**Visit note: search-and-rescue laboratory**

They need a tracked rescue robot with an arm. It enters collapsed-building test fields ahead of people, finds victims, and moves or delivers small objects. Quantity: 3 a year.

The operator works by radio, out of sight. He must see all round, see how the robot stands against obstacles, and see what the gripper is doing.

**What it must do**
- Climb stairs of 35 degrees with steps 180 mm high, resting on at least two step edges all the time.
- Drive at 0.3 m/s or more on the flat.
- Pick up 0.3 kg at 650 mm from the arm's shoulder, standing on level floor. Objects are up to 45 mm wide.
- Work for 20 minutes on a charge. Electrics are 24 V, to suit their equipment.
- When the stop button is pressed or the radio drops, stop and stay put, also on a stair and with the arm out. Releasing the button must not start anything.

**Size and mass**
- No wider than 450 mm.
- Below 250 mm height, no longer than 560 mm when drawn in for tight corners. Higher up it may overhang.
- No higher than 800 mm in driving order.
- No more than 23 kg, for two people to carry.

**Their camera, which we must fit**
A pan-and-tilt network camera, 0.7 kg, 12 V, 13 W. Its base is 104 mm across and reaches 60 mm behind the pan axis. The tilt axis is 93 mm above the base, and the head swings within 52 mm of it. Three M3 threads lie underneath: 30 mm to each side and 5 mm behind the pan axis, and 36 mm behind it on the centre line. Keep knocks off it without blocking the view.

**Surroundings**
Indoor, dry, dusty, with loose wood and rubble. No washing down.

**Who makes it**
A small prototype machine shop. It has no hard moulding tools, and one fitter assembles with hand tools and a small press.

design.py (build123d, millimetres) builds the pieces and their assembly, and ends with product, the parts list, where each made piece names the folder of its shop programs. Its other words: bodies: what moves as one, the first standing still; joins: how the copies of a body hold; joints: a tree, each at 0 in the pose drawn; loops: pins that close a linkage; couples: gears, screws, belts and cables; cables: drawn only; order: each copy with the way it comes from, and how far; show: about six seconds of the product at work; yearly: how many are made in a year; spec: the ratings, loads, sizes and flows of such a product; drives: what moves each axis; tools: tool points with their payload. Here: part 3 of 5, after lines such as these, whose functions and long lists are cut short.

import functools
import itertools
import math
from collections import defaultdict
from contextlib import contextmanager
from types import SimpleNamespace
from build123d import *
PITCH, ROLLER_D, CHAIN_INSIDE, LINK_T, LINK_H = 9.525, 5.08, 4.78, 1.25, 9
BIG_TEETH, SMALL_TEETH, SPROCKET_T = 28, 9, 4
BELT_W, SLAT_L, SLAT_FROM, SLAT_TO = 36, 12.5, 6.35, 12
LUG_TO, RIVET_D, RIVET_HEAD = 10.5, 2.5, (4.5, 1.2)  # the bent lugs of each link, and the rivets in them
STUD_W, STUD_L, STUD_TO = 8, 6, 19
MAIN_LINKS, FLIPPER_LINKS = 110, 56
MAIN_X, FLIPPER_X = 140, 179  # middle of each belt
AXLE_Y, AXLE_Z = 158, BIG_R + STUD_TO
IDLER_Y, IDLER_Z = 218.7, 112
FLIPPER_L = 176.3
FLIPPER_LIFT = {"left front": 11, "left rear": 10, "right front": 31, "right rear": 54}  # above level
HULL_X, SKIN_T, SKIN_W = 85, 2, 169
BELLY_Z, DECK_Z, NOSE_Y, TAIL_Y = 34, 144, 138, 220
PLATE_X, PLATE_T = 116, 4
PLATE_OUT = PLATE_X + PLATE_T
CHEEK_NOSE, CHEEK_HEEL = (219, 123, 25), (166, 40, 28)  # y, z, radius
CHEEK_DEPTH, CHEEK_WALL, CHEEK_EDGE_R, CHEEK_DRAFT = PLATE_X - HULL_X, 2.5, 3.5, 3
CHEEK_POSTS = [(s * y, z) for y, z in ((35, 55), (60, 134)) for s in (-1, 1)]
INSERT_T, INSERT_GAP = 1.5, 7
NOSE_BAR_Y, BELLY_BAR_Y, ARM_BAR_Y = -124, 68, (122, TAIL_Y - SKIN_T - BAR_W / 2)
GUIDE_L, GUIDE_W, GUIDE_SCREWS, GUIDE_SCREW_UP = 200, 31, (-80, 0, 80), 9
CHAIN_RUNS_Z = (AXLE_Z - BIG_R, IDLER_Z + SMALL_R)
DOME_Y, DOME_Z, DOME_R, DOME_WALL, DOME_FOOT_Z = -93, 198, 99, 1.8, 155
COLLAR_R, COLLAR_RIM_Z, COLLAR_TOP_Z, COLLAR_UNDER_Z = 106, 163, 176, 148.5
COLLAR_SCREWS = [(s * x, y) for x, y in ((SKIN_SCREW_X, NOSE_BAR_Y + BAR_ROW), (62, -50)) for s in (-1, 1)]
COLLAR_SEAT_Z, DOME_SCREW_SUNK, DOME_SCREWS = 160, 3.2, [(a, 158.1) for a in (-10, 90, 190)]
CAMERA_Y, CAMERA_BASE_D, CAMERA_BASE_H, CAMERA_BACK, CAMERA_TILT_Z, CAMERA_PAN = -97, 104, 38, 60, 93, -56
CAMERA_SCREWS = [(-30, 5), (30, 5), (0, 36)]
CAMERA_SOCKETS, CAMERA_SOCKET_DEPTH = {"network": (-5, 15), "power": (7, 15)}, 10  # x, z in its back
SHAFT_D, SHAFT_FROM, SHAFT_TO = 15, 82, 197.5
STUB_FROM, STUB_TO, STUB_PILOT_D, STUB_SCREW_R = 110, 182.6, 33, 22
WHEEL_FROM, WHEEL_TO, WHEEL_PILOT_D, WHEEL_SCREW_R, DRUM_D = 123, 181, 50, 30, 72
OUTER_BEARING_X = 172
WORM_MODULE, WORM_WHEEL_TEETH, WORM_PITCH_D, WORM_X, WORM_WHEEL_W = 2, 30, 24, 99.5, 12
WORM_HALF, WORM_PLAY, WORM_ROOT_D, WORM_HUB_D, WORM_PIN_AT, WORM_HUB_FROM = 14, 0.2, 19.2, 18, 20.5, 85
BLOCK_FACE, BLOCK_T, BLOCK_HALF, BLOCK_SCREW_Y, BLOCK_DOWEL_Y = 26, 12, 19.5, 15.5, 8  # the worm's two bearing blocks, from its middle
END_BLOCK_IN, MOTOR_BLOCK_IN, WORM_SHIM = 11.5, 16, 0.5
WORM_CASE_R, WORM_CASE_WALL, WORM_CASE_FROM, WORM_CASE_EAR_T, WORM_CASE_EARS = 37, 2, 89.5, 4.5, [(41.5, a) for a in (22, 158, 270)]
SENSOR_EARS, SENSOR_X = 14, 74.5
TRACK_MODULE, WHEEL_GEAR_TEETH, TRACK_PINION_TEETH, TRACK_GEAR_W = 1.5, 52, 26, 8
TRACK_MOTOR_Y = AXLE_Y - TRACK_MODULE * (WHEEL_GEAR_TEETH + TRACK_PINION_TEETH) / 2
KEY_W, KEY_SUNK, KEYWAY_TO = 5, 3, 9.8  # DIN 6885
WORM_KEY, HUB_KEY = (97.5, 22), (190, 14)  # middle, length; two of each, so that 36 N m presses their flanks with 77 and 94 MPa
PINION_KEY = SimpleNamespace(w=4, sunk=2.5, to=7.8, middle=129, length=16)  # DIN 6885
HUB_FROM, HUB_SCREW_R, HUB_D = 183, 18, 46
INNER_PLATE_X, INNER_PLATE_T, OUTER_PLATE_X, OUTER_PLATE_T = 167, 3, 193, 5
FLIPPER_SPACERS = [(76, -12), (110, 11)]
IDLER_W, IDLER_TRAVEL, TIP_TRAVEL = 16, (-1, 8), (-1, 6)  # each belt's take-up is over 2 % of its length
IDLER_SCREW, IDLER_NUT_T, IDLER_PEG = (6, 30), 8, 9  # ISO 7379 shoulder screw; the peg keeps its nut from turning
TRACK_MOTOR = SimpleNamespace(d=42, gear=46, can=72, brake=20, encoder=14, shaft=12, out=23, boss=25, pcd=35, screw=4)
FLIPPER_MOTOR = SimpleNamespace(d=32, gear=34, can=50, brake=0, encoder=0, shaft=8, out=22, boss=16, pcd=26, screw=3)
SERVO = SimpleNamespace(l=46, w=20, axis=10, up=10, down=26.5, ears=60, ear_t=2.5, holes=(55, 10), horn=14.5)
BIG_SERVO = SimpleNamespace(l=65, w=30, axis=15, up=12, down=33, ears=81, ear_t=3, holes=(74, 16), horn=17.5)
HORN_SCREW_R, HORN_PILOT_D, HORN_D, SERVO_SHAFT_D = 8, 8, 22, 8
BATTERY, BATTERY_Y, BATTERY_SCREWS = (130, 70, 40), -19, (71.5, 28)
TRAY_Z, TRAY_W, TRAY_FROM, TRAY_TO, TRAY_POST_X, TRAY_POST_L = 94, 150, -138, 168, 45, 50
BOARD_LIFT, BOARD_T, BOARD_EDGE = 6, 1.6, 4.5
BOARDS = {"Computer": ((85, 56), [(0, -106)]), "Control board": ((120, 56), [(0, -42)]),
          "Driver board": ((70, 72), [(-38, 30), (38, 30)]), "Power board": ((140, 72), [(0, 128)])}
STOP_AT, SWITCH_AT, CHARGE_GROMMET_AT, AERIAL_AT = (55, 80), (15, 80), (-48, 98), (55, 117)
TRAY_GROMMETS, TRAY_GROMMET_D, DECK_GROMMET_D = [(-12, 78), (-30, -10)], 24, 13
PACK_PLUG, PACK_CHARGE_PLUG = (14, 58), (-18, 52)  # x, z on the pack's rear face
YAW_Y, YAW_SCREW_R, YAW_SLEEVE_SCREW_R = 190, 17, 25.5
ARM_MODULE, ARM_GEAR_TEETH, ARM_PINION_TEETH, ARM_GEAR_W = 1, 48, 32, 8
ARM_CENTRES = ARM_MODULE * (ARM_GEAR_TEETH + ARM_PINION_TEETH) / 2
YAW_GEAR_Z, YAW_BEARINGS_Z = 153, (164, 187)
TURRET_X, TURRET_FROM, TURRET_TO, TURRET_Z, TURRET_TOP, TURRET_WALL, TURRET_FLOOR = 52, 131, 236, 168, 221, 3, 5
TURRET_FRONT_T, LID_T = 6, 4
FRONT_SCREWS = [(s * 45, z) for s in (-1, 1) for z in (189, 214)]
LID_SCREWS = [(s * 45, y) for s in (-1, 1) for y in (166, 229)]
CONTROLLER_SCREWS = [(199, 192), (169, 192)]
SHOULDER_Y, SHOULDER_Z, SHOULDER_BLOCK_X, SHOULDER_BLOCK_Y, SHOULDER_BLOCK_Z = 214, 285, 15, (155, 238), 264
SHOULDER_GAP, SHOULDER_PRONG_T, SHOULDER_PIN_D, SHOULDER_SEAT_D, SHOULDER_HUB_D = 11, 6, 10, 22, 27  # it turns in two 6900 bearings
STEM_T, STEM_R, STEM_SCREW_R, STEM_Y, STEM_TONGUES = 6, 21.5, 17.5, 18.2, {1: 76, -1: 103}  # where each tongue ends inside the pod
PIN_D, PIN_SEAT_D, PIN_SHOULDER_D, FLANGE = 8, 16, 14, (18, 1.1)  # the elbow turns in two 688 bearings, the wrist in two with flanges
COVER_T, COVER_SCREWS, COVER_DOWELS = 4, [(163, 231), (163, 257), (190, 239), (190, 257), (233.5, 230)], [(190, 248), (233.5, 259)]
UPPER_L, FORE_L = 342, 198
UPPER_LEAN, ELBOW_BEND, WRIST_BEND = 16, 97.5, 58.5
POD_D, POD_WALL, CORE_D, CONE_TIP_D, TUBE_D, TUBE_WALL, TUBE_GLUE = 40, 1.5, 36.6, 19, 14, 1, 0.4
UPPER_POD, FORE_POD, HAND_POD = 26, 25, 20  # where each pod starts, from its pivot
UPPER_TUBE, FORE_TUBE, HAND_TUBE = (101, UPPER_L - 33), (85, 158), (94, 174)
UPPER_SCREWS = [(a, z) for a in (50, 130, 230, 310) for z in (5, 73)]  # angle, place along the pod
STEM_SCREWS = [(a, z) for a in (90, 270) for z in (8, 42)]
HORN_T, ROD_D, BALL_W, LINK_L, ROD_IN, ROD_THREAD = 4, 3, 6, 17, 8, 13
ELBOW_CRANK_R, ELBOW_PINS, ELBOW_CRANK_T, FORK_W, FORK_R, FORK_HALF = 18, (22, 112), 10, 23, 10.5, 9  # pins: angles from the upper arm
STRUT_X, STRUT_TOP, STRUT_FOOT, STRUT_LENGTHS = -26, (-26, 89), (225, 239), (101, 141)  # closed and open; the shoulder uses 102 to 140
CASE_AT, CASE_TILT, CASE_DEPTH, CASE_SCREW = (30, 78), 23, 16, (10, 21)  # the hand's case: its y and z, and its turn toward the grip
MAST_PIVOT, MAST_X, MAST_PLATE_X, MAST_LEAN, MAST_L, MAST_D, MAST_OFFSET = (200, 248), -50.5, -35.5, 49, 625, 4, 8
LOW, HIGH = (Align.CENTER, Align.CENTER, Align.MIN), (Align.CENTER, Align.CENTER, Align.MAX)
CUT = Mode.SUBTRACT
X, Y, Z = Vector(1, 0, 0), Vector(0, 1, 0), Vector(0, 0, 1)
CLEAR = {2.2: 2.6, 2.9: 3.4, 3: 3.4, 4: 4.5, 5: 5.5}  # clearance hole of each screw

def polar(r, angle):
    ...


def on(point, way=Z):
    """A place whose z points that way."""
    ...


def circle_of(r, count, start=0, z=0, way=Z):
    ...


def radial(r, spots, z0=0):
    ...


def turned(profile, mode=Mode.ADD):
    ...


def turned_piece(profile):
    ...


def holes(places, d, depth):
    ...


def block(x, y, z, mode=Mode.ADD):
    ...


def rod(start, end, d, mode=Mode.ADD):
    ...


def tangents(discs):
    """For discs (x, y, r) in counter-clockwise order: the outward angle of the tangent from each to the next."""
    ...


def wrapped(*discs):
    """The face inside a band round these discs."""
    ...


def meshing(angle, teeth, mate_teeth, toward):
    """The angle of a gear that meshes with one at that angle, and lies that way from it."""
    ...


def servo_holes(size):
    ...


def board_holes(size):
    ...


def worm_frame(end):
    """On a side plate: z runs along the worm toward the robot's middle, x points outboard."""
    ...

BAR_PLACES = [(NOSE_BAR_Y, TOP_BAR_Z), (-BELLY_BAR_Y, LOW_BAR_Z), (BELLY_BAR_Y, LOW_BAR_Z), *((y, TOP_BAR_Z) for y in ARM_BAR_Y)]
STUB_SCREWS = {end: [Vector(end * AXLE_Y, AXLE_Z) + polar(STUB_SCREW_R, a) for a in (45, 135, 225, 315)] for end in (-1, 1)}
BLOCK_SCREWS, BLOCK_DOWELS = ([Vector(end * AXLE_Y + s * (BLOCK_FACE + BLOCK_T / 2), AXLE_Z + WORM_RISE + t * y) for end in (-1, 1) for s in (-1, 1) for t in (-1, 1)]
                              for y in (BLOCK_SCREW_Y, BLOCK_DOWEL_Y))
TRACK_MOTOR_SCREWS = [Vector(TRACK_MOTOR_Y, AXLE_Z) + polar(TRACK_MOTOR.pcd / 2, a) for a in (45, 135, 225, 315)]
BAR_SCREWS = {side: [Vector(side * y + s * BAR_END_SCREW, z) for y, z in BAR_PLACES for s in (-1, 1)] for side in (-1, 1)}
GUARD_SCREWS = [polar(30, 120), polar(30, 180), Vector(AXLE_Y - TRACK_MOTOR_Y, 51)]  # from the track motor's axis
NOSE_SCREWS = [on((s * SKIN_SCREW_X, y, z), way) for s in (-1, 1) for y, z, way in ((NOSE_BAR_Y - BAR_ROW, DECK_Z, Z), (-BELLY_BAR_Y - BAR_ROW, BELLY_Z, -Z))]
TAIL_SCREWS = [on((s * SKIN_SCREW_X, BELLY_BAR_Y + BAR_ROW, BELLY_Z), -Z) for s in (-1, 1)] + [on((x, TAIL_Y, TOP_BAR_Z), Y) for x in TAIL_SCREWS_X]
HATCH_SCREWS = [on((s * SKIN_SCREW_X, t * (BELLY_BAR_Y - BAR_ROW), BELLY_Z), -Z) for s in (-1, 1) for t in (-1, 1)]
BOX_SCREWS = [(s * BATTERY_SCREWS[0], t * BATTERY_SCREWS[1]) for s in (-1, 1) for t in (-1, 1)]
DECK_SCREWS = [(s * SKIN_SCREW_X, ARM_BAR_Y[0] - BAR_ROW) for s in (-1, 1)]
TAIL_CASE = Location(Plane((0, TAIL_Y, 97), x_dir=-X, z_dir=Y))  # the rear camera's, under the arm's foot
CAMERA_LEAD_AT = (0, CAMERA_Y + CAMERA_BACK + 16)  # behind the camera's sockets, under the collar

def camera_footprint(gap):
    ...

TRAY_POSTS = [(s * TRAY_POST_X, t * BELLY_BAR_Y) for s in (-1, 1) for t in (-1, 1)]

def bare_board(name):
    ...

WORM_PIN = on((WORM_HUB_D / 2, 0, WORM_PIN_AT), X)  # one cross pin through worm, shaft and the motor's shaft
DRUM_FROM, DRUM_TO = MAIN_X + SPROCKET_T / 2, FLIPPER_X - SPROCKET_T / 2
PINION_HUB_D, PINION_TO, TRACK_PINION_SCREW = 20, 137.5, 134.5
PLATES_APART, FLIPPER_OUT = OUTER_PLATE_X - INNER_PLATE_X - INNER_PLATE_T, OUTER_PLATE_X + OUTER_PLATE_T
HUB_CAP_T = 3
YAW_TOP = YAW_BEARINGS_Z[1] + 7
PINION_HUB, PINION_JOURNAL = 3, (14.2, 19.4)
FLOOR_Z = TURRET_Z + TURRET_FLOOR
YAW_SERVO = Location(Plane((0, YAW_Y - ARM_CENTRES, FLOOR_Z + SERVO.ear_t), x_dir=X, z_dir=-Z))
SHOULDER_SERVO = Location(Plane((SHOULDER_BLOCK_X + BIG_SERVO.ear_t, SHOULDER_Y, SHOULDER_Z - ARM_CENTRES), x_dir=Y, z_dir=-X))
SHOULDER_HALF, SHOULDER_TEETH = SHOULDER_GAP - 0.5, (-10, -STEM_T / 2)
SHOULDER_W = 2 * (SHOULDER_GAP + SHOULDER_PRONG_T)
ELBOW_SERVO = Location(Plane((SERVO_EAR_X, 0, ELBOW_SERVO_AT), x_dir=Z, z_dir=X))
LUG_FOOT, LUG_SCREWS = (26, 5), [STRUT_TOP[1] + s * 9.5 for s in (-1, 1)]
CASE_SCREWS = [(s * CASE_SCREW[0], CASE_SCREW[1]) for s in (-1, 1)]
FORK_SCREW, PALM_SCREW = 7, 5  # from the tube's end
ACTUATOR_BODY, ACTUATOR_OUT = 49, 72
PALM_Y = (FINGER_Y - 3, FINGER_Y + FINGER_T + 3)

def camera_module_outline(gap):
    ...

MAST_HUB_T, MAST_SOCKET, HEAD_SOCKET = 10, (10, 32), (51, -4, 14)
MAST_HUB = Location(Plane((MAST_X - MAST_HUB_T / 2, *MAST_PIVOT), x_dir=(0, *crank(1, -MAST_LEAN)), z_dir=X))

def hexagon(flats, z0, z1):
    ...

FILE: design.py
def make_key(length, width=KEY_W, ends=SlotOverall):
    with BuildPart() as key:
        with BuildSketch():
            ends(length, width)
        extrude(amount=width)
    return key.part


def make_dowel(d, length):
    return turned_piece([(0, 0), (d, 0, 0.1 * d), (d, length, 0.1 * d), (0, length)])


def make_idler_screw():
    """The end of its shoulder lies on z = 0."""
    d, length = IDLER_SCREW
    with BuildPart() as screw:
        turned([(0, -9.5), (5, -9.5, 0.5), (5, -2.4), (3.86, -2.4), (3.86, 0), (d, 0, 0.2), (d, length), (10, length), (10, length + 4.5, 0.4), (0, length + 4.5)])
        with BuildSketch(Plane.XY.offset(length + 4.5)):
            RegularPolygon(1.5, 6, major_radius=False)
        extrude(amount=-2.4, mode=CUT)
    return screw.part


def make_gearmotor(size):
    """Its front face lies on z = 0, the shaft points to +z."""
    can, back = -size.gear - size.can, -size.gear - size.can - size.brake
    tail = [(size.d - 2, can), (size.d, can), (size.d, back, 0.6), (size.d - 8, back), (size.d - 8, back - size.encoder, 1), (0, back - size.encoder)] if size.brake else [(size.d - 2, can, 1), (0, can)]
    with BuildPart() as motor:
        turned([(0, -7), (size.shaft + 0.2, -7), (size.shaft + 0.2, 2.5), (size.boss, 2.5, 0.3), (size.boss, 0), (size.d, 0, 0.4), (size.d, -size.gear, 0.6), (size.d - 2, -size.gear), *tail])
        holes(circle_of(size.pcd / 2, 4, 45), size.screw, 8)
    return motor.part


def motor_shaft(size):
    turned([(0, -7), (size.shaft, -7), (size.shaft, size.out, 0.4), (0, size.out)])


def make_track_motor_shaft():
    with BuildPart() as shaft:
        motor_shaft(TRACK_MOTOR)
        with BuildSketch(Plane.YZ.offset(TRACK_MOTOR.shaft / 2 - PINION_KEY.sunk)):
            with Locations((0, PINION_KEY.middle - PLATE_X)):
                SlotOverall(PINION_KEY.length, PINION_KEY.w, rotation=90)
        extrude(amount=PINION_KEY.w, mode=CUT)
    return shaft.part


def make_flipper_motor_shaft():
    with BuildPart() as shaft:
        motor_shaft(FLIPPER_MOTOR)
        holes([on((FLIPPER_MOTOR.shaft, 0, BLOCK_FACE + BLOCK_T - WORM_PIN_AT), X)], 3, 2 * FLIPPER_MOTOR.shaft)
    return shaft.part


def make_servo_case(size):
    """The underside of its ears lies on z = 0, the output points to +z."""
    with BuildPart() as case:
        with BuildSketch(Plane.XY.offset(-size.down)):
            with Locations((size.axis - size.l / 2, 0)):
                RectangleRounded(size.l, size.w, 1.5)
        extrude(amount=size.down + size.up)
        with BuildSketch():
            with Locations((size.axis - size.l / 2, 0)):
                RectangleRounded(size.ears, size.w, 2)
            with Locations(*servo_holes(size)):
                Circle(1.7, mode=CUT)
        extrude(amount=size.ear_t)
        with BuildSketch(Plane.XY.offset(6 - size.down), Plane.XY.offset(-6)):  # seams of the case
            with Locations((size.axis - size.l / 2, 0)):
                Rectangle(size.l + 1, size.w + 1)
                RectangleRounded(size.l - 0.6, size.w - 0.6, 1.2, mode=CUT)
        extrude(amount=0.4, mode=CUT)
        holes([(0, 0, size.up)], SERVO_SHAFT_D + 0.2, size.up + size.down - 4)
    return case.part


def make_servo_output(size):
    with BuildPart() as output:
        turned([(0, 4 - size.down), (SERVO_SHAFT_D, 4 - size.down), (SERVO_SHAFT_D, size.horn - 3.5), (HORN_D, size.horn - 3.5), (HORN_D, size.horn), (HORN_PILOT_D, size.horn), (HORN_PILOT_D, size.horn + 2, 0.3), (0, size.horn + 2)])
        holes(circle_of(HORN_SCREW_R, 4, 45, size.horn), 3, 3.5)
    return output.part


def eye(shank_d, length):
    """A ball joint's eye about z, its shank along x."""
    Cylinder(4.25, 4)
    rod((3, 0, 0), (6, 0, 0), 3.8)
    rod((5.5, 0, 0), (length, 0, 0), shank_d)
    Sphere(3.05, mode=CUT)


def make_ball_link():
    with BuildPart() as link:
        eye(5.5, LINK_L)
        holes([on((LINK_L, 0, 0), X)], ROD_D, 10)
    return link.part


def make_link_ball():
    with BuildPart() as ball:
        Sphere(3)
        Cylinder(2.2, BALL_W)
        Cylinder(1.55, BALL_W, mode=CUT)
    return ball.part


STRUT_TUBE, STRUT_ROD = 76, 73


def make_strut_tube():
    with BuildPart() as tube:
        eye(8, STRUT_TUBE)
        holes([on((STRUT_TUBE, 0, 0), X)], 3.1, STRUT_TUBE - 8)
    return tube.part


def make_strut_rod():
    with BuildPart() as ram:
        eye(3, STRUT_ROD)
    return ram.part


def make_actuator_body():
    """x runs along its rod, z along its pivot."""
    with BuildPart() as body:
        Cylinder(4, 12)
        rod((2.5, 0, 0), (ACTUATOR_BODY, 0, 0), 11.8)
        Cylinder(1.55, 12, mode=CUT)
        holes([on((ACTUATOR_BODY, 0, 0), X)], 4.6, 24)
    return body.part


def make_actuator_rod():
    with BuildPart() as ram:
        rod((ACTUATOR_BODY - 21, 0, 0), (ACTUATOR_OUT, 0, 0), 4.5)
        holes([on((ACTUATOR_OUT, 0, 0), X)], ROD_D, 10)
    return ram.part


FINGER_SCREW_L = PALM_Y[1] - PALM_Y[0]


def make_finger_screw():
    with BuildPart() as screw:
        turned([(0, -FINGER_SCREW_L - 5), (3, -FINGER_SCREW_L - 5, 0.3), (3, -FINGER_SCREW_L), (4, -FINGER_SCREW_L), (4, 0), (7, 0), (7, 1.8, 0.3), (0, 1.8)])
        block((-4, 4), (-0.5, 0.5), (0.8, 1.8), CUT)
    return screw.part


def make_angle_sensor():
    """Its nose points to +z, at the magnet."""
    with BuildPart() as sensor:
        with BuildSketch():
            SlotCenterToCenter(2 * SENSOR_EARS, 7)
            with Locations((-SENSOR_EARS, 0), (SENSOR_EARS, 0)):
                Circle(CLEAR[3] / 2, mode=CUT)
        extrude(amount=-2)
        turned([(0, -7), (19, -7, 1), (19, 0), (12, 0), (12, 6, 0.4), (0, 6)])
    return sensor.part


def make_box(length, width, height, edge=1.5):
    with BuildPart() as box:
        Box(length, width, height, align=LOW)
        fillet(box.edges(), edge)
    return box.part


def make_computer():
    with BuildPart() as computer:
        add(bare_board("Computer"))
        block((-14, 14), (-16, 12), (BOARD_T, 12))  # heat sink
        for x in (-24, -4, 16):
            block((x - 7.5, x + 7.5), (14, 27), (BOARD_T, 14))  # sockets
        block((20, 32), (-22, 4), (BOARD_T, 5))  # radio
    return computer.part


CONTROLLER = (44, 30, 10)


def make_arm_controller():
    with BuildPart() as unit:
        add(make_box(*CONTROLLER, 1))
        holes([on((s * 15, 0, 0), -Z) for s in (-1, 1)], 3, 6)
    return unit.part


def make_stop_body():
    with BuildPart() as body:
        turned([(0, -9.5), (16, -9.5), (16, 0), (20, 0), (20, 5, 1), (13.4, 5), (13.4, 0), (0, 0)])
    return body.part


def make_stop_head():
    with BuildPart() as head:
        turned([(0, 4.2), (13.1, 4.2), (13.1, 13), (30, 13, 1), (30, 27), (0, 27)])
        fillet(head.edges().group_by(Axis.Z)[-1], 7)
    return head.part


def make_stop_nut():
    return turned_piece([(16, -SKIN_T - 4), (20, -SKIN_T - 4), (20, -SKIN_T), (16, -SKIN_T)])


def make_stop_contacts():
    with BuildPart() as contacts:
        block((-10, 10), (-10, 10), (-15.5, -9.5))
        block((-8.6, 8.6), (-8.9, 8.9), (-28, -15.5))
        for x in (-4.4, 4.4):
            for y in (-6.6, 6.6):
                block((x - 1.4, x + 1.4), (y - 0.25, y + 0.25), (-34, -28))
    return contacts.part


def make_main_switch():
    with BuildPart() as switch:
        block((-10.5, 10.5), (-7.5, 7.5), (0, 2))
        block((-9.5, 9.5), (-6.35, 6.35), (-11, 0))
        with BuildSketch(Plane.XZ):
            Polygon((-8.3, 2), (8.3, 2), (8.3, 5.1), (-8.3, 3.1), align=None)
        extrude(amount=5, both=True)
        for x in (-3.5, 3.5):
            block((x - 0.4, x + 0.4), (-2.4, 2.4), (-17, -11))
    return switch.part


def make_grommet(hole, bore):
    return turned_piece([(bore, 2, 0.4), (hole + 4, 2, 0.8), (hole + 4, 0), (hole, 0), (hole, -SKIN_T), (hole + 4, -SKIN_T), (hole + 4, -SKIN_T - 2, 0.8), (bore, -SKIN_T - 2, 0.4)])


def make_aerial():
    """It ends inside the outline of the tracks."""
    return turned_piece([(0, -9), (6.35, -9), (6.35, 0), (10, 0), (10, 12), (8, 14), (7.5, 27, 1.5), (0, 27)])


def make_aerial_nut():
    with BuildPart() as nut:
        hexagon(8, 0, 2)
        holes([(0, 0, 2)], 6.35, 2)
    return nut.part


def make_camera_base():
    with BuildPart() as base:
        extrude(camera_footprint(0), CAMERA_BASE_H)
        fillet(base.edges().group_by(Axis.Z)[-1], 5)
        with BuildSketch(Plane.XY.offset(CAMERA_BASE_H - 6)):  # the raised back, over its sockets
            add(camera_footprint(-0.5))
            Circle(43, mode=CUT)
            with Locations((0, 16)):
                Rectangle(CAMERA_BASE_D, CAMERA_BASE_D, align=(Align.CENTER, Align.MAX), mode=CUT)
        extrude(amount=13)
        holes([(0, 0, CAMERA_BASE_H)], 30.2, 8)
        holes([on((x, y, 0), -Z) for x, y in CAMERA_SCREWS], 3, 7)
        network, power = (on((x, CAMERA_BACK, z), Y) for x, z in CAMERA_SOCKETS.values())
        with Locations(network):
            Box(12, 12, CAMERA_SOCKET_DEPTH, align=HIGH, mode=CUT)
        holes([power], 6, CAMERA_SOCKET_DEPTH)
    return base.part


YOKE_GAP, YOKE_R = 29, 39


def make_camera_yoke():
    top = CAMERA_BASE_H
    with BuildPart() as yoke:
        with BuildSketch(Plane.YZ):
            add(wrapped((-19, top + 4, 2), (19, top + 4, 2), (0, CAMERA_TILT_Z, 14)))
        extrude(amount=YOKE_R, both=True)
        Cylinder(YOKE_R, 2 * CAMERA_TILT_Z, align=LOW, mode=Mode.INTERSECT)
        block((-YOKE_GAP, YOKE_GAP), (-30, 30), (top, 2 * CAMERA_TILT_Z), CUT)
        turned([(0, top - 8), (30, top - 8), (30, top + 0.4), (82, top + 0.4), (82, top + 5, 1.5), (72, top + 5), (66, top + 11), (0, top + 11)])
        for s in (-1, 1):  # a rib ahead of each arm
            block((s * YOKE_GAP, s * (YOKE_GAP + 3)), (-23, -10), (top + 4, top + 22))
        rod((-34, 0, CAMERA_TILT_Z), (34, 0, CAMERA_TILT_Z), 10.2, CUT)
    return yoke.part


CAMERA_HEAD = [(-48, 17, 9, 13, -16), (-44, 29, 14, 19, -25), (-36, 39, 17, 24, -31), (-26, 45, 19, 29, -34), (-8, 44, 19, 36, -36),
               (12, 40, 18, 37, -35), (28, 32, 14, 31, -29), (38, 20, 8, 19, -18)]  # y, half width, crease, top, bottom
CAMERA_FACE, LENS_Y, LENS_Z, LENS_D = (-24, 19), -38, -5, 36


@functools.cache
def camera_head():
    """About the tilt axis, looking to -y."""
    sections = []
    for y, half, crease, top, bottom in CAMERA_HEAD:
        belly = [Vector(half * math.cos(t), y, crease + (bottom - crease) * math.sin(t)) for t in (math.pi * k / 8 for k in range(9))]
        sections.append(Wire([Edge.make_spline(belly, [-Z, Z]), Edge.make_three_point_arc(belly[-1], (0, y, top), belly[0])]))
    with BuildPart() as head:
        add(Solid.make_loft(sections))
        for s in (-1, 1):  # room for the yoke
            with BuildSketch(Plane.YZ.offset(s * (YOKE_GAP - 0.5))):
                add(wrapped((0, 0, 15), (-18, -56, 12), (60, -56, 12), (60, 14, 10)))
            extrude(amount=s * 30, mode=CUT)
        rod((-33.8, 0, 0), (33.8, 0, 0), 10)
    return head.part


def make_camera_hood():
    with BuildPart() as hood:
        add(camera_head())
        block((-60, 60), (-60, CAMERA_FACE[0]), (-60, CAMERA_FACE[1] - 0.5), CUT)
    return hood.part


def make_camera_face():
    with BuildPart() as face:
        add(camera_head())
        block((-60, 60), (-60, CAMERA_FACE[0]), (-60, CAMERA_FACE[1] - 0.5), Mode.INTERSECT)
        holes([on((0, LENS_Y - 12, LENS_Z), -Y)], LENS_D, 12)
        with BuildSketch(Plane.XZ.offset(33)):  # the window of its night lamp
            with Locations((-26, 4)):
                SlotOverall(14, 9, rotation=90)
        extrude(amount=20, mode=CUT)
    return face.part


def make_camera_lens():
    return turned_piece([(0, 0), (LENS_D, 0), (LENS_D, 8), (LENS_D - 4, 8), (LENS_D - 8, 5), (16, 6.5), (0, 7)])


def make_camera_module():
    with BuildPart() as module:
        extrude(camera_module_outline(0), CASE_DEPTH - 3)
        rod((0, 33, 0), (0, 33, CASE_DEPTH - 1), 9)
    return module.part


# ---- The belts: chain, white slats and rubber studs, sold pinned to length ----
MAIN_WHEELS = ((AXLE_Y, AXLE_Z, BIG_TEETH), (IDLER_Y, IDLER_Z, SMALL_TEETH), (-IDLER_Y, IDLER_Z, SMALL_TEETH), (-AXLE_Y, AXLE_Z, BIG_TEETH))
FLIPPER_WHEELS = ((0, 0, BIG_TEETH), (FLIPPER_L, 0, SMALL_TEETH))
BELTS = {"main": (MAIN_WHEELS, MAIN_LINKS), "flipper": (FLIPPER_WHEELS, FLIPPER_LINKS)}

@functools.cache
def chain_path(belt):
    """The place of each link, counter-clockwise with y into the loop, and the angle of a roller on each wheel."""
    wheels, links = BELTS[belt]
    discs = [(x, y, PITCH / 2 / math.sin(math.pi / teeth)) for x, y, teeth in wheels]
    angles, stretches = tangents(discs), []
    for k, (x, y, r) in enumerate(discs):
        centre, (nx, ny, nr), wrap = Vector(x, y), discs[(k + 1) % len(discs)], (angles[k] - angles[k - 1]) % 360
        start, end = centre + polar(r, angles[k]), Vector(nx, ny) + polar(nr, angles[k])
        stretches += [(wrap * wheels[k][2] / 360, k, centre, r, angles[k - 1], wrap), ((end - start).length / PITCH, None, start, end)]
    stretch_scale, pins, phases, done = sum(s[0] for s in stretches) / links, [], {}, 0
    for length, wheel, *shape in stretches:
        while len(pins) < links and len(pins) * stretch_scale < done + length:
            t = (len(pins) * stretch_scale - done) / length
            if wheel is None:
                pins.append(shape[0] + (shape[1] - shape[0]) * t)
            else:
                phases[wheel] = shape[2] + shape[3] * t
                pins.append(shape[0] + polar(shape[1], phases[wheel]))
        done += length
    return [Location((p + q) / 2, (0, 0, math.degrees(math.atan2(q.Y - p.Y, q.X - p.X)))) for p, q in zip(pins, pins[1:] + pins[:1])], phases


def along_chain(belt, part, first=0):
    return [solid.moved(place) for place in chain_path(belt)[0][first::2] for solid in part.solids()]


STUD_STEP, COMB_TO = (BELT_W - STUD_W) / 2, SLAT_TO - 2
RIVETS_Z = (-STUD_STEP / 2, STUD_STEP / 2)


def link_plates(gap, rivet_seat):
    """Two side plates, each with a bent lug and a rivet in it; the ends of the chain's pins are left off."""
    with BuildSketch() as plate:
        SlotCenterToCenter(PITCH, LINK_H)
        Rectangle(STUD_L, SLAT_FROM, align=(Align.CENTER, Align.MAX))
    extrude(plate.sketch, gap / 2 + LINK_T, both=True)
    block((-STUD_L / 2, STUD_L / 2), (-SLAT_FROM, LINK_T - SLAT_FROM), (-LUG_TO, LUG_TO))
    Box(3 * PITCH, 3 * LINK_H, gap, mode=CUT)
    for z in RIVETS_Z:
        rod((0, -SLAT_FROM, z), (0, -rivet_seat, z), RIVET_D)
        rod((0, -rivet_seat, z), (0, -rivet_seat - RIVET_HEAD[1], z), RIVET_HEAD[0])


def make_chain(belt):
    with BuildPart() as inner:
        link_plates(CHAIN_INSIDE, COMB_TO)
        with GridLocations(PITCH, 0, 2, 1):
            Cylinder(ROLLER_D / 2, CHAIN_INSIDE)
    with BuildPart() as outer:
        link_plates(CHAIN_INSIDE + 2 * LINK_T, SLAT_TO - RIVET_HEAD[1])
    return Part(Compound(along_chain(belt, outer.part) + along_chain(belt, inner.part, 1)).wrapped)


def make_slats(belt):
    with BuildPart() as slat:
        block((-SLAT_L / 2, SLAT_L / 2), (-SLAT_TO, -SLAT_FROM), (-BELT_W / 2, BELT_W / 2))
        for d, depth in ((RIVET_D, SLAT_TO), (RIVET_HEAD[0] + 0.5, RIVET_HEAD[1])):
            holes([on((0, -SLAT_TO, z), -Y) for z in RIVETS_Z], d, depth)
    return Part(Compound(along_chain(belt, slat.part)).wrapped)


def make_studs(belt):
    with BuildPart() as row:
        with BuildSketch(Plane.YZ) as comb:
            with Locations((-SLAT_FROM, 0)):
                Rectangle(COMB_TO - SLAT_FROM, BELT_W, align=(Align.MAX, Align.CENTER))
                with GridLocations(0, STUD_STEP, 1, 3):
                    Rectangle(STUD_TO - SLAT_FROM, STUD_W, align=(Align.MAX, Align.CENTER))
            chamfer(comb.vertices().group_by(Axis.X)[0], 1.5)
        extrude(amount=STUD_L / 2, both=True)
        holes([on((0, -COMB_TO, z), -Y) for z in RIVETS_Z], RIVET_D, COMB_TO)
    return Part(Compound(along_chain(belt, row.part, 1)).wrapped)


# ======== Layout: where each copy lies, what it moves with, and when it goes in ========
# Every screw in a metal thread, but for those with a lock nut, goes in with medium thread locker.
PLACES, BODIES = defaultdict(list), defaultdict(list, hull=[])
JOINS, JOINTS, LOOPS, COUPLES, DRIVES, ORDER = [], [], [], [], [], []
BENCHES = [ORDER]  # the steps of each group that is being built
HERE, ACROSS, OVER = Location(), Location(Plane.YZ), Rot(180, 0, 0)
WASHERS = {"Washer M3": (3.2, 7, 0.5), "Large washer M4": (4.3, 12, 1), "Washer M5": (5.3, 10, 1), "Large washer M5": (5.3, 15, 1.2)}
SCREW_KINDS = {"Cap": "ISO4762", "Button": "ISO7380", "Countersunk": "ISO10642", "Set": "ISO4026", "Tapping": "TAPPING"}


def way_of(place, way=Z):
    return (place * Pos(way)).position - place.position


def up(z):
    return Pos(0, 0, z)


def put(name, place, body="hull"):
    PLACES[name].append(place)
    BODIES[body].append(f"{name}-{len(PLACES[name])}")
    return BODIES[body][-1]


def step(copies, way, travel):
    BENCHES[-1].append({"put": copies, "from": way, "travel": travel})


def fit(name, place, body="hull", way=Z, travel=40, **joined):
    """One copy comes in from that way of its own; press=, glue= or snap= name what it is joined to."""
    copy = put(name, place, body)
    step([copy], way_of(place, way), travel)
    JOINS.extend([copy, mate, kind] for kind, mate in joined.items())
    return copy


def fit_unit(parts, way, travel):
    """The (name, place, body) parts of a bought unit go in together."""
    copies = [put(*part) for part in parts]
    step(copies, way, travel)
    return copies


def screws(kind, size, places, body="hull", travel=60):
    by_way = defaultdict(list)
    for place in places:
        by_way[tuple(round(v, 5) for v in way_of(place))].append(put(f"{kind} screw {size}", place, body))
    for way, copies in by_way.items():
        step(copies, way, travel)


def end_screw(place, body, size="M5x10", washer="Washer M5"):
    """A washer and a screw that close the end of a pin."""
    fit(washer, place, body)
    screws("Button", size, [place * up(WASHERS[washer][2])], body)


def bearing(number, place, way, seat, outer_body, inner_body, join="press"):
    outer, inner = fit_unit([(f"Bearing {number} outer", place, outer_body), (f"Bearing {number} inner", place, inner_body)], way_of(place, way), 30)
    JOINS.append([outer, seat, join])
    return inner


@contextmanager
def aside(name, way, travel):
    """What is fitted meanwhile is built on the bench, and then comes in as one."""
    BENCHES.append([])
    yield
    ORDER.append({"group": name, "steps": BENCHES.pop()})
    step([f"@{name}"], way, travel)


def joint(name, on_body, body, place, axis=Z, kind="hinge", **words):
    JOINTS.append({"name": name, "type": kind, "on": on_body, "moves": body, "at": place.position, "axis": way_of(place, axis), **words})


def drive(name, by, rated, peak, speed, **words):
    DRIVES.append({"joint": name, "by": by, "rated": rated, "peak": peak, "speed": speed, **words})


def belt(name, place, body):
    copies = [put(f"{name} {part}", place, body) for part in ("chain", "slats", "studs")]
    BENCHES[-1].append({"put": copies, "in_place": "wound"})  # laid on open, and closed by its connecting link; slats and studs come riveted to the chain's lugs
    return copies[0]


def idler(name, place, on_body, outward, clamped=False):
    """A nine-tooth sprocket on two bearings; the place is its middle."""
    with aside(name, way_of(place, Z * outward), 30):
        sprocket = fit("Idler sprocket", place, name)
        bearing("686", place * up(-IDLER_W / 2), -Z, sprocket, name, on_body)
        if clamped:
            fit("Spacer 6x8x6", place * up(5 - IDLER_W / 2), on_body)
        bearing("686", place * up(IDLER_W / 2 - 5), Z, sprocket, name, on_body)
    joint(name, on_body, name, Pos(place.position), X)
    return sprocket


SIDES = {"left": ACROSS, "right": Rot(0, 0, 180) * ACROSS}  # x along the robot, y up, z outboard; the track motor is at +x
CORNERS = {("left", 1): "left rear", ("left", -1): "left front", ("right", 1): "right front", ("right", -1): "right rear"}
WHEEL_ANGLE = {1: chain_path("main")[1][0], -1: chain_path("main")[1][3]}
IDLER_ANGLE = {1: chain_path("main")[1][1], -1: chain_path("main")[1][2]}
TRACK_PINION_ANGLE = meshing(WHEEL_ANGLE[1], WHEEL_GEAR_TEETH, TRACK_PINION_TEETH, 180)
TRACK_MOTORS, CHEEKS, IDLERS = {}, {}, {}


def flipper_angle(side, end):
    """The flipper's angle at which its chain lies in the sprocket's seats, and the sprocket's angle on its three screws."""
    lift, third = FLIPPER_LIFT[CORNERS[side, end]], 120 / BIG_TEETH
    start = WHEEL_ANGLE[end] - chain_path("flipper")[1][0]
    count = round(((lift if end > 0 else 180 - lift) - start) / third)
    return start + count * third, WHEEL_ANGLE[end] + 120 * (count % 3)


def key_place(shaft, middle, floor=SHAFT_D / 2 - KEY_SUNK):
    return shaft * Location(Plane((floor, 0, middle), x_dir=Z, z_dir=X))


def lay_keys(name, shaft, middle, body):
    for angle in (0, 180):
        fit(name, key_place(shaft * Rot(0, 0, angle), middle), body, travel=8)


def lay_flipper_drive(side, end, plate):
    frame, name, angle = SIDES[side], f"{CORNERS[side, end]} flipper", flipper_angle(side, end)[0]
    axle, worm_body, outer_face = frame * Pos(end * AXLE_Y, AXLE_Z), f"{CORNERS[side, end]} worm", frame * up(PLATE_OUT)
    shaft = axle * Rot(0, 0, angle)
    stub = fit("Stub", axle, way=-Z, travel=80)
    screws("Countersunk", "M4x10", [outer_face * Pos(p) for p in STUB_SCREWS[end]], travel=80)
    bearing("6802", axle * up(STUB_FROM), -Z, stub, "hull", name)
    spindle = fit("Flipper shaft", shaft, name, travel=110)
    bearing("6802", axle * up(OUTER_BEARING_X), Z, stub, "hull", name)
    fit("Seal sleeve", shaft * up(OUTER_BEARING_X + 5), name)
    fit("Shaft seal", axle * up(OUTER_BEARING_X + 6), press=stub)
    lay_keys("Worm key", shaft, WORM_KEY[0], name)
    wheel = fit("Worm wheel", shaft, name, -Z)
    fit("Circlip 15", shaft * up(WORM_HUB_FROM - 1), name, -Z)
    fit("Magnet", shaft * up(SHAFT_FROM), name, -Z, glue=spindle)  # magnetised across its diameter

    line = frame * worm_frame(end)
    turning = line * Rot(0, 0, -end * (90 + WORM_WHEEL_TEETH * (angle - 90)))
    seat, end_seat, motor_face = line * up(BLOCK_FACE) * OVER, line * up(-BLOCK_FACE), up(BLOCK_FACE + BLOCK_T) * OVER
    with aside(f"{name} drive", Z, 70):
        bearer = fit("Worm motor block", seat)
        journal = bearing("71801", seat * up(-5), Z, bearer, "hull", worm_body)
        carrier = fit("Worm shaft", turning, worm_body, -Z, press=journal)  # a tube anvil backs the inner ring through the block's bore, which the motor then closes
        motor = fit_unit([("Flipper motor", line * motor_face, "hull"), ("Flipper motor shaft", turning * motor_face, worm_body)], way_of(line), 30)
        screws("Button", "M3x16", [seat * p for p in circle_of(FLIPPER_MOTOR.pcd / 2, 4, 45)])
        worm = fit("Worm", turning, worm_body, -Z, 70)
        fit("Dowel 3x18", turning * WORM_PIN * OVER, worm_body, -Z, press=carrier)
        with aside(f"{name} end block", way_of(line, -Z), 20):
            bearer = fit("Worm end block", end_seat)
            fit("Worm shim", end_seat * up(-5 - WORM_SHIM))  # picked to preload the two bearings
            bearing("71800", end_seat * up(-5), Z, bearer, "hull", worm_body)
    for p in BLOCK_DOWELS:
        if p.X * end > 0:
            fit("Dowel 3x6", frame * Pos(p + Z * (PLATE_X - 3)), press=plate)
    screws("Countersunk", "M4x10", [outer_face * Pos(p) for p in BLOCK_SCREWS if p.X * end > 0], travel=90)

    fit("Worm case", axle, way=-Z, travel=60)  # packed with worm gear grease
    screws("Button", "M3x8", [axle * on(polar(*ear) + Z * (PLATE_X - WORM_CASE_EAR_T), -Z) for ear in WORM_CASE_EARS])
    fit("Angle sensor", axle * up(SENSOR_X), way=-Z)
    screws("Tapping", "2.9x9.5", [axle * on((s * SENSOR_EARS, 0, SENSOR_X - 2), -Z) for s in (-1, 1)])

    joint(name, "hull", name, axle * up(MAIN_X), Z * end, range=[-180, 180])
    joint(worm_body, "hull", worm_body, line)
    COUPLES.append({"follows": worm_body, "drive": name, "ratio": -WORM_WHEEL_TEETH, "between": [worm, wheel]})
    drive(name, motor, 18, 36, 22)  # 1.5 N m, 110 rpm, worm 30:1 at 40 %


def lay_main_idler(side, end):
    name, nose = f"{CORNERS[side, end]} idler", SIDES[side] * Pos(end * IDLER_Y, IDLER_Z) * Rot(0, 0, 90 - 90 * end)
    with aside(f"{name} nut", way_of(nose, -Z), 30):
        nut = fit("Idler nut", nose * up(PLATE_X - IDLER_NUT_T))
        fit("Dowel 6x10", nose * Pos(-IDLER_PEG, 0, PLATE_OUT - 10.5), press=nut)
    fit("Idler axle", nose)
    IDLERS[side, end] = name, idler(name, SIDES[side] * Pos(end * IDLER_Y, IDLER_Z, MAIN_X) * Rot(0, 0, IDLER_ANGLE[end]), "hull", 1, clamped=True)
    fit("Shim 6x8x1", nose * up(MAIN_X + IDLER_W / 2))
    fit("Idler screw", nose * up(MAIN_X + IDLER_W / 2 + 1 - IDLER_SCREW[1]), travel=60)


def lay_side(side, travel):
    """The side plate with all that lies inside its cheek."""
    frame, outer_face = SIDES[side], SIDES[side] * up(PLATE_OUT)
    with aside(f"{side} side", way_of(frame), travel):
        plate = fit(f"{side.title()} side plate", frame * up(PLATE_X))
        for end in (-1, 1):
            lay_flipper_drive(side, end, plate)
            lay_main_idler(side, end)
        motor = frame * Pos(TRACK_MOTOR_Y, AXLE_Z, PLATE_X)
        TRACK_MOTORS[side] = fit_unit([("Track motor", motor, "hull"), ("Track motor shaft", motor * Rot(0, 0, TRACK_PINION_ANGLE), f"{side} pinion")], way_of(frame, -Z), 70)
        screws("Countersunk", "M4x10", [outer_face * Pos(p) for p in TRACK_MOTOR_SCREWS], travel=90)
        for x, y in CHEEK_POSTS:
            fit("Cheek post", frame * Pos(x, y, PLATE_X) * OVER)
        screws("Countersunk", "M3x10", [outer_face * Pos(p) for p in CHEEK_POSTS])
        shell = frame * up(PLATE_X) * Rot(0, 180, 0)
        CHEEKS[side] = fit("Cheek", shell, travel=140)
        screws("Button", "M3x8", [shell * Pos(x, y, CHEEK_DEPTH) for x, y in CHEEK_POSTS])


def lay_bar_screws(side):
    screws("Countersunk", "M4x12", [SIDES[side] * Pos(p + Z * PLATE_OUT) for p in BAR_SCREWS[1 if side == "left" else -1]], travel=90)


GUARD = Pos(TRACK_MOTOR_Y, AXLE_Z, PLATE_OUT)


def lay_wheel(side, end):
    """The drum with its two sprockets, which drive the main belt and the flipper's belt."""
    name, axle = f"{CORNERS[side, end]} wheel", SIDES[side] * Pos(end * AXLE_Y, AXLE_Z)
    place, gear_copy = axle * Rot(0, 0, WHEEL_ANGLE[end]), None
    with aside(name, way_of(axle), 80):
        hub = fit("Wheel hub", place, name)
        bearing("6806", axle * up(WHEEL_FROM), -Z, hub, name, "hull")
        bearing("6806", axle * up(OUTER_BEARING_X), Z, hub, name, "hull")
        main = fit("Sprocket", place * up(DRUM_FROM - SPROCKET_T), name, -Z)
        if end > 0:
            fit("Pinion guard", SIDES[side] * GUARD, way=-Z)  # packed with grease
            gear_copy = fit("Wheel gear", place, name, -Z)
        screws("Button", "M4x25" if end > 0 else "M4x10", [place * p for p in circle_of(WHEEL_SCREW_R, 3, 0, WHEEL_FROM if end > 0 else DRUM_FROM - SPROCKET_T, -Z)], name)
        outer = fit("Sprocket", axle * Rot(0, 0, flipper_angle(side, end)[1]) * up(DRUM_TO), name)
        screws("Button", "M4x10", [place * p for p in circle_of(WHEEL_SCREW_R, 3, 0, WHEEL_TO)], name)
    fit("Circlip 30", axle * up(OUTER_BEARING_X + 7))
    return name, main, outer, gear_copy


def lay_flipper(side, end, wheel_joint, sprocket):
    name, tip = f"{CORNERS[side, end]} flipper", f"{CORNERS[side, end]} tip"
    place = SIDES[side] * Pos(end * AXLE_Y, AXLE_Z) * Rot(0, 0, flipper_angle(side, end)[0])
    outside, inside = place * up(FLIPPER_OUT), place * up(INNER_PLATE_X)
    lay_keys("Hub key", place, HUB_KEY[0], name)
    with aside(name, way_of(place), 50):
        fit("Outer plate", place * up(OUTER_PLATE_X), name)
        fit("Flipper hub", place, name, -Z)
        screws("Countersunk", "M4x10", [outside * p for p in circle_of(HUB_SCREW_R, 4, 45)], name)
        for p in FLIPPER_SPACERS:
            fit("Flipper spacer", inside * Pos(*p, INNER_PLATE_T), name, -Z)
        screws("Button", "M4x10", [outside * Pos(p) for p in FLIPPER_SPACERS], name)
        fit("Tip axle", place * Pos(FLIPPER_L, 0), name, -Z)
        screws("Button", "M3x10", [outside * Pos(FLIPPER_L, 0)], name)
        small = idler(tip, place * Pos(FLIPPER_L, 0, FLIPPER_X) * Rot(0, 0, chain_path("flipper")[1][1]), name, -1)
        fit("Shim 6x8x1", inside * Pos(FLIPPER_L, 0, INNER_PLATE_T), name, -Z)
        fit("Inner plate", inside, name, -Z)
        screws("Button", "M4x8", [inside * on(p, -Z) for p in FLIPPER_SPACERS], name)
        screws("Button", "M3x8", [inside * on((FLIPPER_L, 0), -Z)], name)
    fit("Hub cap", outside, name)
    screws("Button", "M5x12", [outside * up(HUB_CAP_T)], name)
    COUPLES.append({"follows": tip, "drive": wheel_joint, "between": [small, sprocket], "belt": belt("Flipper belt", place * up(FLIPPER_X), name)})


def lay_running_gear(side):
    frame, track, rotor = SIDES[side], f"{side} track", f"{side} pinion"
    place = frame * Pos(TRACK_MOTOR_Y, AXLE_Z) * Rot(0, 0, TRACK_PINION_ANGLE)
    fit("Pinion key", key_place(place, PINION_KEY.middle, TRACK_MOTOR.shaft / 2 - PINION_KEY.sunk), rotor, travel=8)
    pinion = fit("Track pinion", place, rotor)
    screws("Set", "M4x4", [place * on((0, TRACK_MOTOR.shaft / 2 + 4, TRACK_PINION_SCREW), Y)], rotor, 8)
    wheels = {end: lay_wheel(side, end) for end in (1, -1)}
    screws("Button", "M3x8", [frame * GUARD * Pos(p + Z * PLATE_T) for p in GUARD_SCREWS], travel=80)
    names = {1: track, -1: wheels[-1][0]}
    followers = [(names[-1], wheels[-1][1]), IDLERS[side, 1], IDLERS[side, -1]]
    for end in (1, -1):
        joint(names[end], "hull", wheels[end][0], Pos((frame * Pos(end * AXLE_Y, AXLE_Z, MAIN_X)).position), X)
    for z, turn in zip(CHAIN_RUNS_Z, (0, 180)):
        guide = frame * Pos(0, z, PLATE_OUT) * Rot(0, 0, turn)
        fit("Chain guide", guide, travel=80)
        screws("Cap", "M4x35", [guide * Pos(x, GUIDE_SCREW_UP, GUIDE_W) for x in GUIDE_SCREWS], travel=80)
    chain = belt("Main belt", frame * up(MAIN_X), "hull")
    joint(rotor, "hull", rotor, Pos((place * up(WHEEL_FROM)).position), X)
    COUPLES.append({"follows": rotor, "drive": track, "ratio": -WHEEL_GEAR_TEETH / TRACK_PINION_TEETH, "between": [pinion, wheels[1][3]]})
    COUPLES.extend({"follows": name, "drive": track, "between": [sprocket, wheels[1][1]], "belt": chain} for name, sprocket in followers)
    drive(track, TRACK_MOTORS[side], 7, 14, 460, brake=True)  # 3.9 N m, 154 rpm, gears 52:26 at 90 %; a stair of 35 degrees asks 3.5 N m
    for end in (1, -1):
        lay_flipper(side, end, names[end], wheels[end][2])


BOARD_Z = TRAY_Z + SKIN_T + BOARD_LIFT


def lay_boards(*names):
    for name in names:
        size, places = BOARDS[name]
        for x, y in places:
            fit(name, Pos(x, y, BOARD_Z), travel=50)
            screws("Button", "M3x6", [Pos(x + u, y + v, BOARD_Z + BOARD_T) for u, v in board_holes(size)])


def lay_hull():
    lay_side("left", 40)
    for y, z in BAR_PLACES:
        fit("Arm bar" if y in ARM_BAR_Y else "Cross bar", Pos(0, y, z), way=-X, travel=140)
    lay_bar_screws("left")
    lay_side("right", 140)
    lay_bar_screws("right")
    for side in SIDES:
        lay_running_gear(side)
    for x, y in TRAY_POSTS:
        fit("Tray post", Pos(x, y, TRAY_Z - TRAY_POST_L), travel=120)
    with aside("tray", -Y, 420):
        tray = fit("Board tray", up(TRAY_Z))
        for size, places in BOARDS.values():
            for (x, y), (u, v) in itertools.product(places, board_holes(size)):
                fit("Board standoff", Pos(x + u, y + v, TRAY_Z), way=-Z, press=tray)
        for x, y in TRAY_GROMMETS:
            fit("Tray grommet", Pos(x, y, TRAY_Z + SKIN_T))
        lay_boards("Computer", "Power board")
    screws("Button", "M4x8", [Pos(x, y, TRAY_Z + SKIN_T) for x, y in TRAY_POSTS])
    lay_boards("Control board", "Driver board")
    with aside("hatch", -Z, 90):
        fit("Belly hatch", up(BELLY_Z))
        plugs = [(name, on((x, BATTERY_Y + BATTERY[1] / 2, z), Y), "hull") for name, (x, z) in (("Battery plug", PACK_PLUG), ("Battery charge plug", PACK_CHARGE_PLUG))]
        fit_unit([("Battery", Pos(0, BATTERY_Y, BELLY_Z + SKIN_T), "hull"), *plugs], Z, 40)  # the plugs are the harness's, and pull off
        fit("Battery box", Pos(0, BATTERY_Y, BELLY_Z + SKIN_T), travel=50)
        screws("Tapping", "2.9x9.5", [on((x, y + BATTERY_Y, BELLY_Z), -Z) for x, y in BOX_SCREWS])
    screws("Button", "M3x8", HATCH_SCREWS)
    fit("Nose skin", HERE, way=-Y, travel=320)
    screws("Button", "M3x8", NOSE_SCREWS)
    for side, x, way in (("left", HULL_X, Z), ("right", INSERT_T - HULL_X, -Z)):
        fit("Cheek insert", Pos(x, 0) * SIDES["right"], way=way, glue=CHEEKS[side])


def lay_tail():
    """It goes on last: through its opening the arm's two plugs and its own camera's are put into the rear edge of the power board."""
    with aside("tail", Y, 320):
        tail = fit("Tail skin", HERE)
        for p in CASE_SCREWS:
            fit("Clinch nut", TAIL_CASE * Pos(*p, -SKIN_T) * OVER, press=tail)
        lay_camera(TAIL_CASE, "hull", "M3x14", "Button")
        fit("Aerial", on((AERIAL_AT[0], TAIL_Y, AERIAL_AT[1]), Y))
        fit("Aerial nut", on((AERIAL_AT[0], TAIL_Y - SKIN_T, AERIAL_AT[1]), -Y))
    screws("Button", "M3x8", TAIL_SCREWS)


CAMERA = Pos(0, CAMERA_Y, DECK_Z)
CAMERA_TURN = CAMERA * Rot(0, 0, CAMERA_PAN)
CAMERA_NOD = CAMERA_TURN * up(CAMERA_TILT_Z)
CHARGE_PLUG = Pos(-PLATE_X, 100, CHEEK_NOSE[1] + CHEEK_NOSE[2]) * Rot(0, CHEEK_DRAFT, 0) * Pos(5, 0) * Rot(0, 0, -25)


def lay_deck():
    under, collar = DECK_Z - SKIN_T, Pos(0, DOME_Y)
    with aside("deck", Z, 60):
        deck = fit("Deck", up(under))
        for x, y in COLLAR_SCREWS[2:]:
            fit("Clinch nut", on((x, y, under), -Z), press=deck)
        stop = Pos(*STOP_AT, DECK_Z)
        fit_unit([("Stop button", stop, "hull"), ("Stop button head", stop, "hull")], Z, 20)
        fit("Stop button nut", stop, way=-Z)
        fit("Stop button contacts", stop, way=-Z)
        fit("Main switch", Pos(*SWITCH_AT, DECK_Z), snap=deck)
        fit("Deck grommet", Pos(*CHARGE_GROMMET_AT, DECK_Z))  # slit, and put on once the plug has passed
        fit("Camera grommet", Pos(*CAMERA_LEAD_AT, DECK_Z))
        fit("Collar", collar)
        screws("Cap", "M3x20", [Pos(x, y, COLLAR_SEAT_Z) for x, y in COLLAR_SCREWS[2:]])
        lens = CAMERA_NOD * on((0, LENS_Y, LENS_Z), -Y)
        base, yoke, hood, *_ = fit_unit([("Camera base", CAMERA, "hull"), ("Camera yoke", CAMERA_TURN, "camera yoke"), ("Camera hood", CAMERA_NOD, "camera head"),
                                         ("Camera face", CAMERA_NOD, "camera head"), ("Camera lens", lens, "camera head")], Z, 40)
        screws("Button", "M3x8", [CAMERA * on((x, y, -SKIN_T), -Z) for x, y in CAMERA_SCREWS])
    screws("Cap", "M3x25", [Pos(x, y, COLLAR_SEAT_Z) for x, y in COLLAR_SCREWS[:2]], travel=140)
    screws("Button", "M3x8", [Pos(x, y, DECK_Z) for x, y in DECK_SCREWS])
    fit("Rear deck", up(under))
    fit("Dome", collar, travel=140)
    screws("Tapping", "2.2x9.5", [collar * p for p in radial(COLLAR_R - DOME_SCREW_SUNK, DOME_SCREWS)], travel=25)
    joint("camera pan", "hull", "camera yoke", CAMERA * up(CAMERA_BASE_H), range=[-170 - CAMERA_PAN, 170 - CAMERA_PAN])
    joint("camera tilt", "camera yoke", "camera head", CAMERA_NOD, -X, range=[-10, 90])
    drive("camera pan", [base, yoke], 0.1, 0.2, 90)
    drive("camera tilt", [yoke, hood], 0.1, 0.2, 70)


YAW = Pos(0, YAW_Y)
UPPER = Pos(0, SHOULDER_Y, SHOULDER_Z) * Rot(UPPER_LEAN, 0, 0)
FORE = UPPER * up(UPPER_L) * Rot(ELBOW_BEND, 0, 0)
HAND = FORE * up(FORE_L) * Rot(WRIST_BEND, 0, 0)
MAST_HEAD = MAST_HUB * Location(Plane((MAST_SOCKET[0] + MAST_L + HEAD_SOCKET[1], MAST_OFFSET + HEAD_SOCKET[0], MAST_HUB_T / 2), x_dir=-Z, z_dir=-X))


def lay_servo(name, size, place, output, bodies, way, ears=4):
    """The output's place is the face of its horn."""
    unit = fit_unit([(name, place, bodies[0]), (f"{name} output", output * up(-size.horn), bodies[1])], way_of(place, way), 60)
    face = on((0, 0, size.ear_t)) if way == Z else OVER
    screws("Tapping", "2.9x9.5" if size is SERVO else "2.9x13", [place * Pos(p) * face for p in servo_holes(size)[:ears]], bodies[0])
    return unit


def lay_pinion(name, horn_face, body, height):
    pinion = fit(name, horn_face, body, travel=18)
    screws("Button", "M3x12" if height == ARM_GEAR_W else "M3x14", [horn_face * p for p in circle_of(HORN_SCREW_R, 4, 45, height)], body)
    return pinion


def lay_arm_base():
    fit("Arm foot", up(DECK_Z))
    post = fit("Yaw post", YAW)
    screws("Countersunk", "M4x16", [YAW * p for p in circle_of(YAW_SCREW_R, 4, 45, DECK_Z, -Z)])
    horn_face = Pos(0, YAW_Y - ARM_CENTRES, YAW_GEAR_Z + ARM_GEAR_W) * Rot(0, 0, meshing(0, ARM_GEAR_TEETH, ARM_PINION_TEETH, -90)) * OVER
    with aside("turret", Z, 60):
        sleeve = fit("Yaw sleeve", YAW, "turret")
        for z, way in zip(YAW_BEARINGS_Z, (-Z, Z)):
            bearing("6805", YAW * up(z), way, sleeve, "turret", "hull")
        fit("Turret", HERE, "turret")
        screws("Button", "M3x8", [YAW * p for p in circle_of(YAW_SLEEVE_SCREW_R, 4, 45, FLOOR_Z)], "turret")
        (y0, z), (y1, _) = CONTROLLER_SCREWS
        BENCHES[-1].append({"put": [put("Arm controller", Pos(TURRET_WALL - TURRET_X, (y0 + y1) / 2, z) * ACROSS, "turret")], "path": [[15, 0, 0], [0, 0, 50]]})
        screws("Button", "M3x8", [on((-TURRET_X, *p), -X) for p in CONTROLLER_SCREWS], "turret")
        servo = lay_servo("Servo", SERVO, YAW_SERVO, horn_face, ("turret", "yaw pinion"), -Z)
        pinion = lay_pinion("Arm pinion", horn_face, "yaw pinion", ARM_GEAR_W)
    fit("Circlip 25", YAW * up(YAW_TOP))
    joint("arm yaw", "hull", "turret", YAW * up(TURRET_Z), range=[-90, 90])
    joint("yaw pinion", "turret", "yaw pinion", horn_face, -Z, holds_by=servo)
    COUPLES.append({"follows": "yaw pinion", "drive": "arm yaw", "ratio": ARM_GEAR_TEETH / ARM_PINION_TEETH, "between": [pinion, post]})
    drive("arm yaw", servo, 3, 4, 30)  # servo 2.3 N m, gears 48:32 at 90 %; in the arm each peak is the torque limit set in the servo, and each servo's worm holds without power
    fit("Shoulder block", HERE, "turret")
    screws("Tapping", "2.9x13", [Pos(x, y, TURRET_TOP + LID_T) for x, y in LID_SCREWS], "turret", 90)
    fit("Turret front", HERE, "turret", -Y)
    screws("Tapping", "2.9x13", [on((x, TURRET_FROM - TURRET_FRONT_T, z), -Y) for x, z in FRONT_SCREWS], "turret")


def lay_pod(core, sleeve, link, body, start, spots):
    fit(sleeve, link * up(start), body, -Z if core != "Hand core" else Z, 130)
    screws("Tapping", "2.2x6.5", [link * p for p in radial(POD_D / 2, spots, start)], body, 15)

def lay_shoulder():
    turn = meshing(UPPER_LEAN, ARM_GEAR_TEETH, ARM_PINION_TEETH, -90)
    horn_face = Pos((SHOULDER_SERVO * up(BIG_SERVO.horn)).position) * ACROSS * Rot(0, 0, turn) * OVER
    servo = lay_servo("Shoulder servo", BIG_SERVO, SHOULDER_SERVO, horn_face, ("turret", "shoulder pinion"), -Z)
    pinion = lay_pinion("Shoulder pinion", horn_face, "shoulder pinion", PINION_HUB + ARM_GEAR_W)
    outside = ACROSS * up(-SHOULDER_BLOCK_X - COVER_T)
    with aside("gear cover", -X, 10):
        cover = fit("Gear cover", outside, "turret")
        bearing("F688", outside * Pos(SHOULDER_Y, SHOULDER_Z - ARM_CENTRES, COVER_T + FLANGE[1]) * OVER, -Z, cover, "turret", "shoulder pinion")
        for p in COVER_DOWELS:
            fit("Dowel 3x10", outside * Pos(p), "turret", press=cover)
    screws("Tapping", "2.9x9.5", [on((-SHOULDER_BLOCK_X - COVER_T, *p), -X) for p in COVER_SCREWS], "turret", 12)
    body, axis = "upper arm", UPPER * ACROSS
    elbow_horn = UPPER * ELBOW_SERVO * up(SERVO.horn) * Rot(0, 0, ELBOW_PINS[0])
    with aside(body, Z, 60):
        core = fit("Upper core", UPPER, body)
        lay_pod("Upper core", "Upper sleeve", UPPER, body, UPPER_POD, UPPER_SCREWS)
        fit("Upper stem", axis * up(-STEM_T / 2), body, -Y, 90)
        screws("Button", "M3x8", [UPPER * p for p in radial(POD_D / 2, STEM_SCREWS, UPPER_POD)], body)
        fit("Strut lug", axis * up(-STEM_T / 2), body, -X)
        screws("Button", "M3x12", [UPPER * p for p in radial(STEM_Y + LUG_FOOT[1], [(270, z) for z in LUG_SCREWS])], body)
        elbow_servo = lay_servo("Servo", SERVO, UPPER * ELBOW_SERVO, elbow_horn, (body, "elbow horn"), Z)
        fit("Elbow horn", elbow_horn, "elbow horn")
        screws("Countersunk", "M3x8", [elbow_horn * p for p in circle_of(HORN_SCREW_R, 4, 45, HORN_T)], "elbow horn")
        wheel = fit("Shoulder gear", axis, body, -Z)
        screws("Countersunk", "M3x12", [axis * p for p in circle_of(STEM_SCREW_R, 4, 45, STEM_T / 2)], body)
        for side in (axis, axis * OVER):
            bearing("6900", side * up(SHOULDER_HALF - 6), Z, wheel, body, "turret")
        fit("Upper tube", UPPER * up(UPPER_TUBE[0]), body, glue=core)
        fork = fit("Elbow fork", UPPER * up(UPPER_L), body)
        screws("Button", "M3x6", [UPPER * p for p in radial(TUBE_D / 2, [(0, -FORK_SCREW), (180, -FORK_SCREW)], UPPER_TUBE[1])], body)
    for z in (-SHOULDER_GAP, SHOULDER_GAP - 0.5):
        step([put("Shim 10x13x0.5", axis * up(z), "turret")], Y, 40)
    fit("Shoulder pin", axis * up(-SHOULDER_W / 2), "turret", -Z, 50)
    end_screw(axis * up(SHOULDER_W / 2), "turret", "M5x10", "Large washer M5")
    joint("shoulder", "turret", body, axis, range=[-90 - UPPER_LEAN, 90 - UPPER_LEAN])
    joint("shoulder pinion", "turret", "shoulder pinion", horn_face, -Z, holds_by=servo)
    COUPLES.append({"follows": "shoulder pinion", "drive": "shoulder", "ratio": -ARM_GEAR_TEETH / ARM_PINION_TEETH, "between": [pinion, wheel]})
    drive("shoulder", servo, 8, 14, 20)  # servo 6 N m, gears 48:32 at 90 %
    drive("elbow", elbow_servo, 2.3, 3, 30)
    joint("elbow horn", body, "elbow horn", elbow_horn, holds_by=elbow_servo)

    foot, top = Vector(STRUT_X, *STRUT_FOOT), (UPPER * Pos(STRUT_X, *STRUT_TOP)).position
    low, high = (Location(Plane(p, x_dir=q - p, z_dir=-X)) for p, q in ((foot, top), (top, foot)))
    fit("Foot spacer", low * up(-BALL_W / 2) * OVER, "turret", -Z)
    fit("Strut spacer", high * up(-BALL_W / 2) * OVER, body, -Z)
    fit_unit([("Strut tube", high, "strut tube"), ("Strut rod", low, "strut rod"), ("Strut ball", low, "turret"), ("Strut ball", high, body)], -X, 5)
    screws("Button", "M3x14", [low * up(BALL_W / 2)], "turret")
    screws("Cap", "M3x40", [high * up(BALL_W / 2)], body)
    behind = high * up(STRUT_X - STEM_T / 2) * OVER
    fit("Washer M3", behind, body)
    fit("Lock nut M3", behind * up(WASHERS["Washer M3"][2]), body)
    joint("strut foot", "turret", "strut rod", low)
    joint("strut", "strut rod", "strut tube", low, X, "slide", range=[round(length - (top - foot).length, 1) for length in STRUT_LENGTHS])
    LOOPS.append({"between": ["strut tube", body], "at": top, "axis": X})
    return fork


JAM_NUT = Location(Plane((LINK_L, 0, 0), x_dir=Y, z_dir=X))
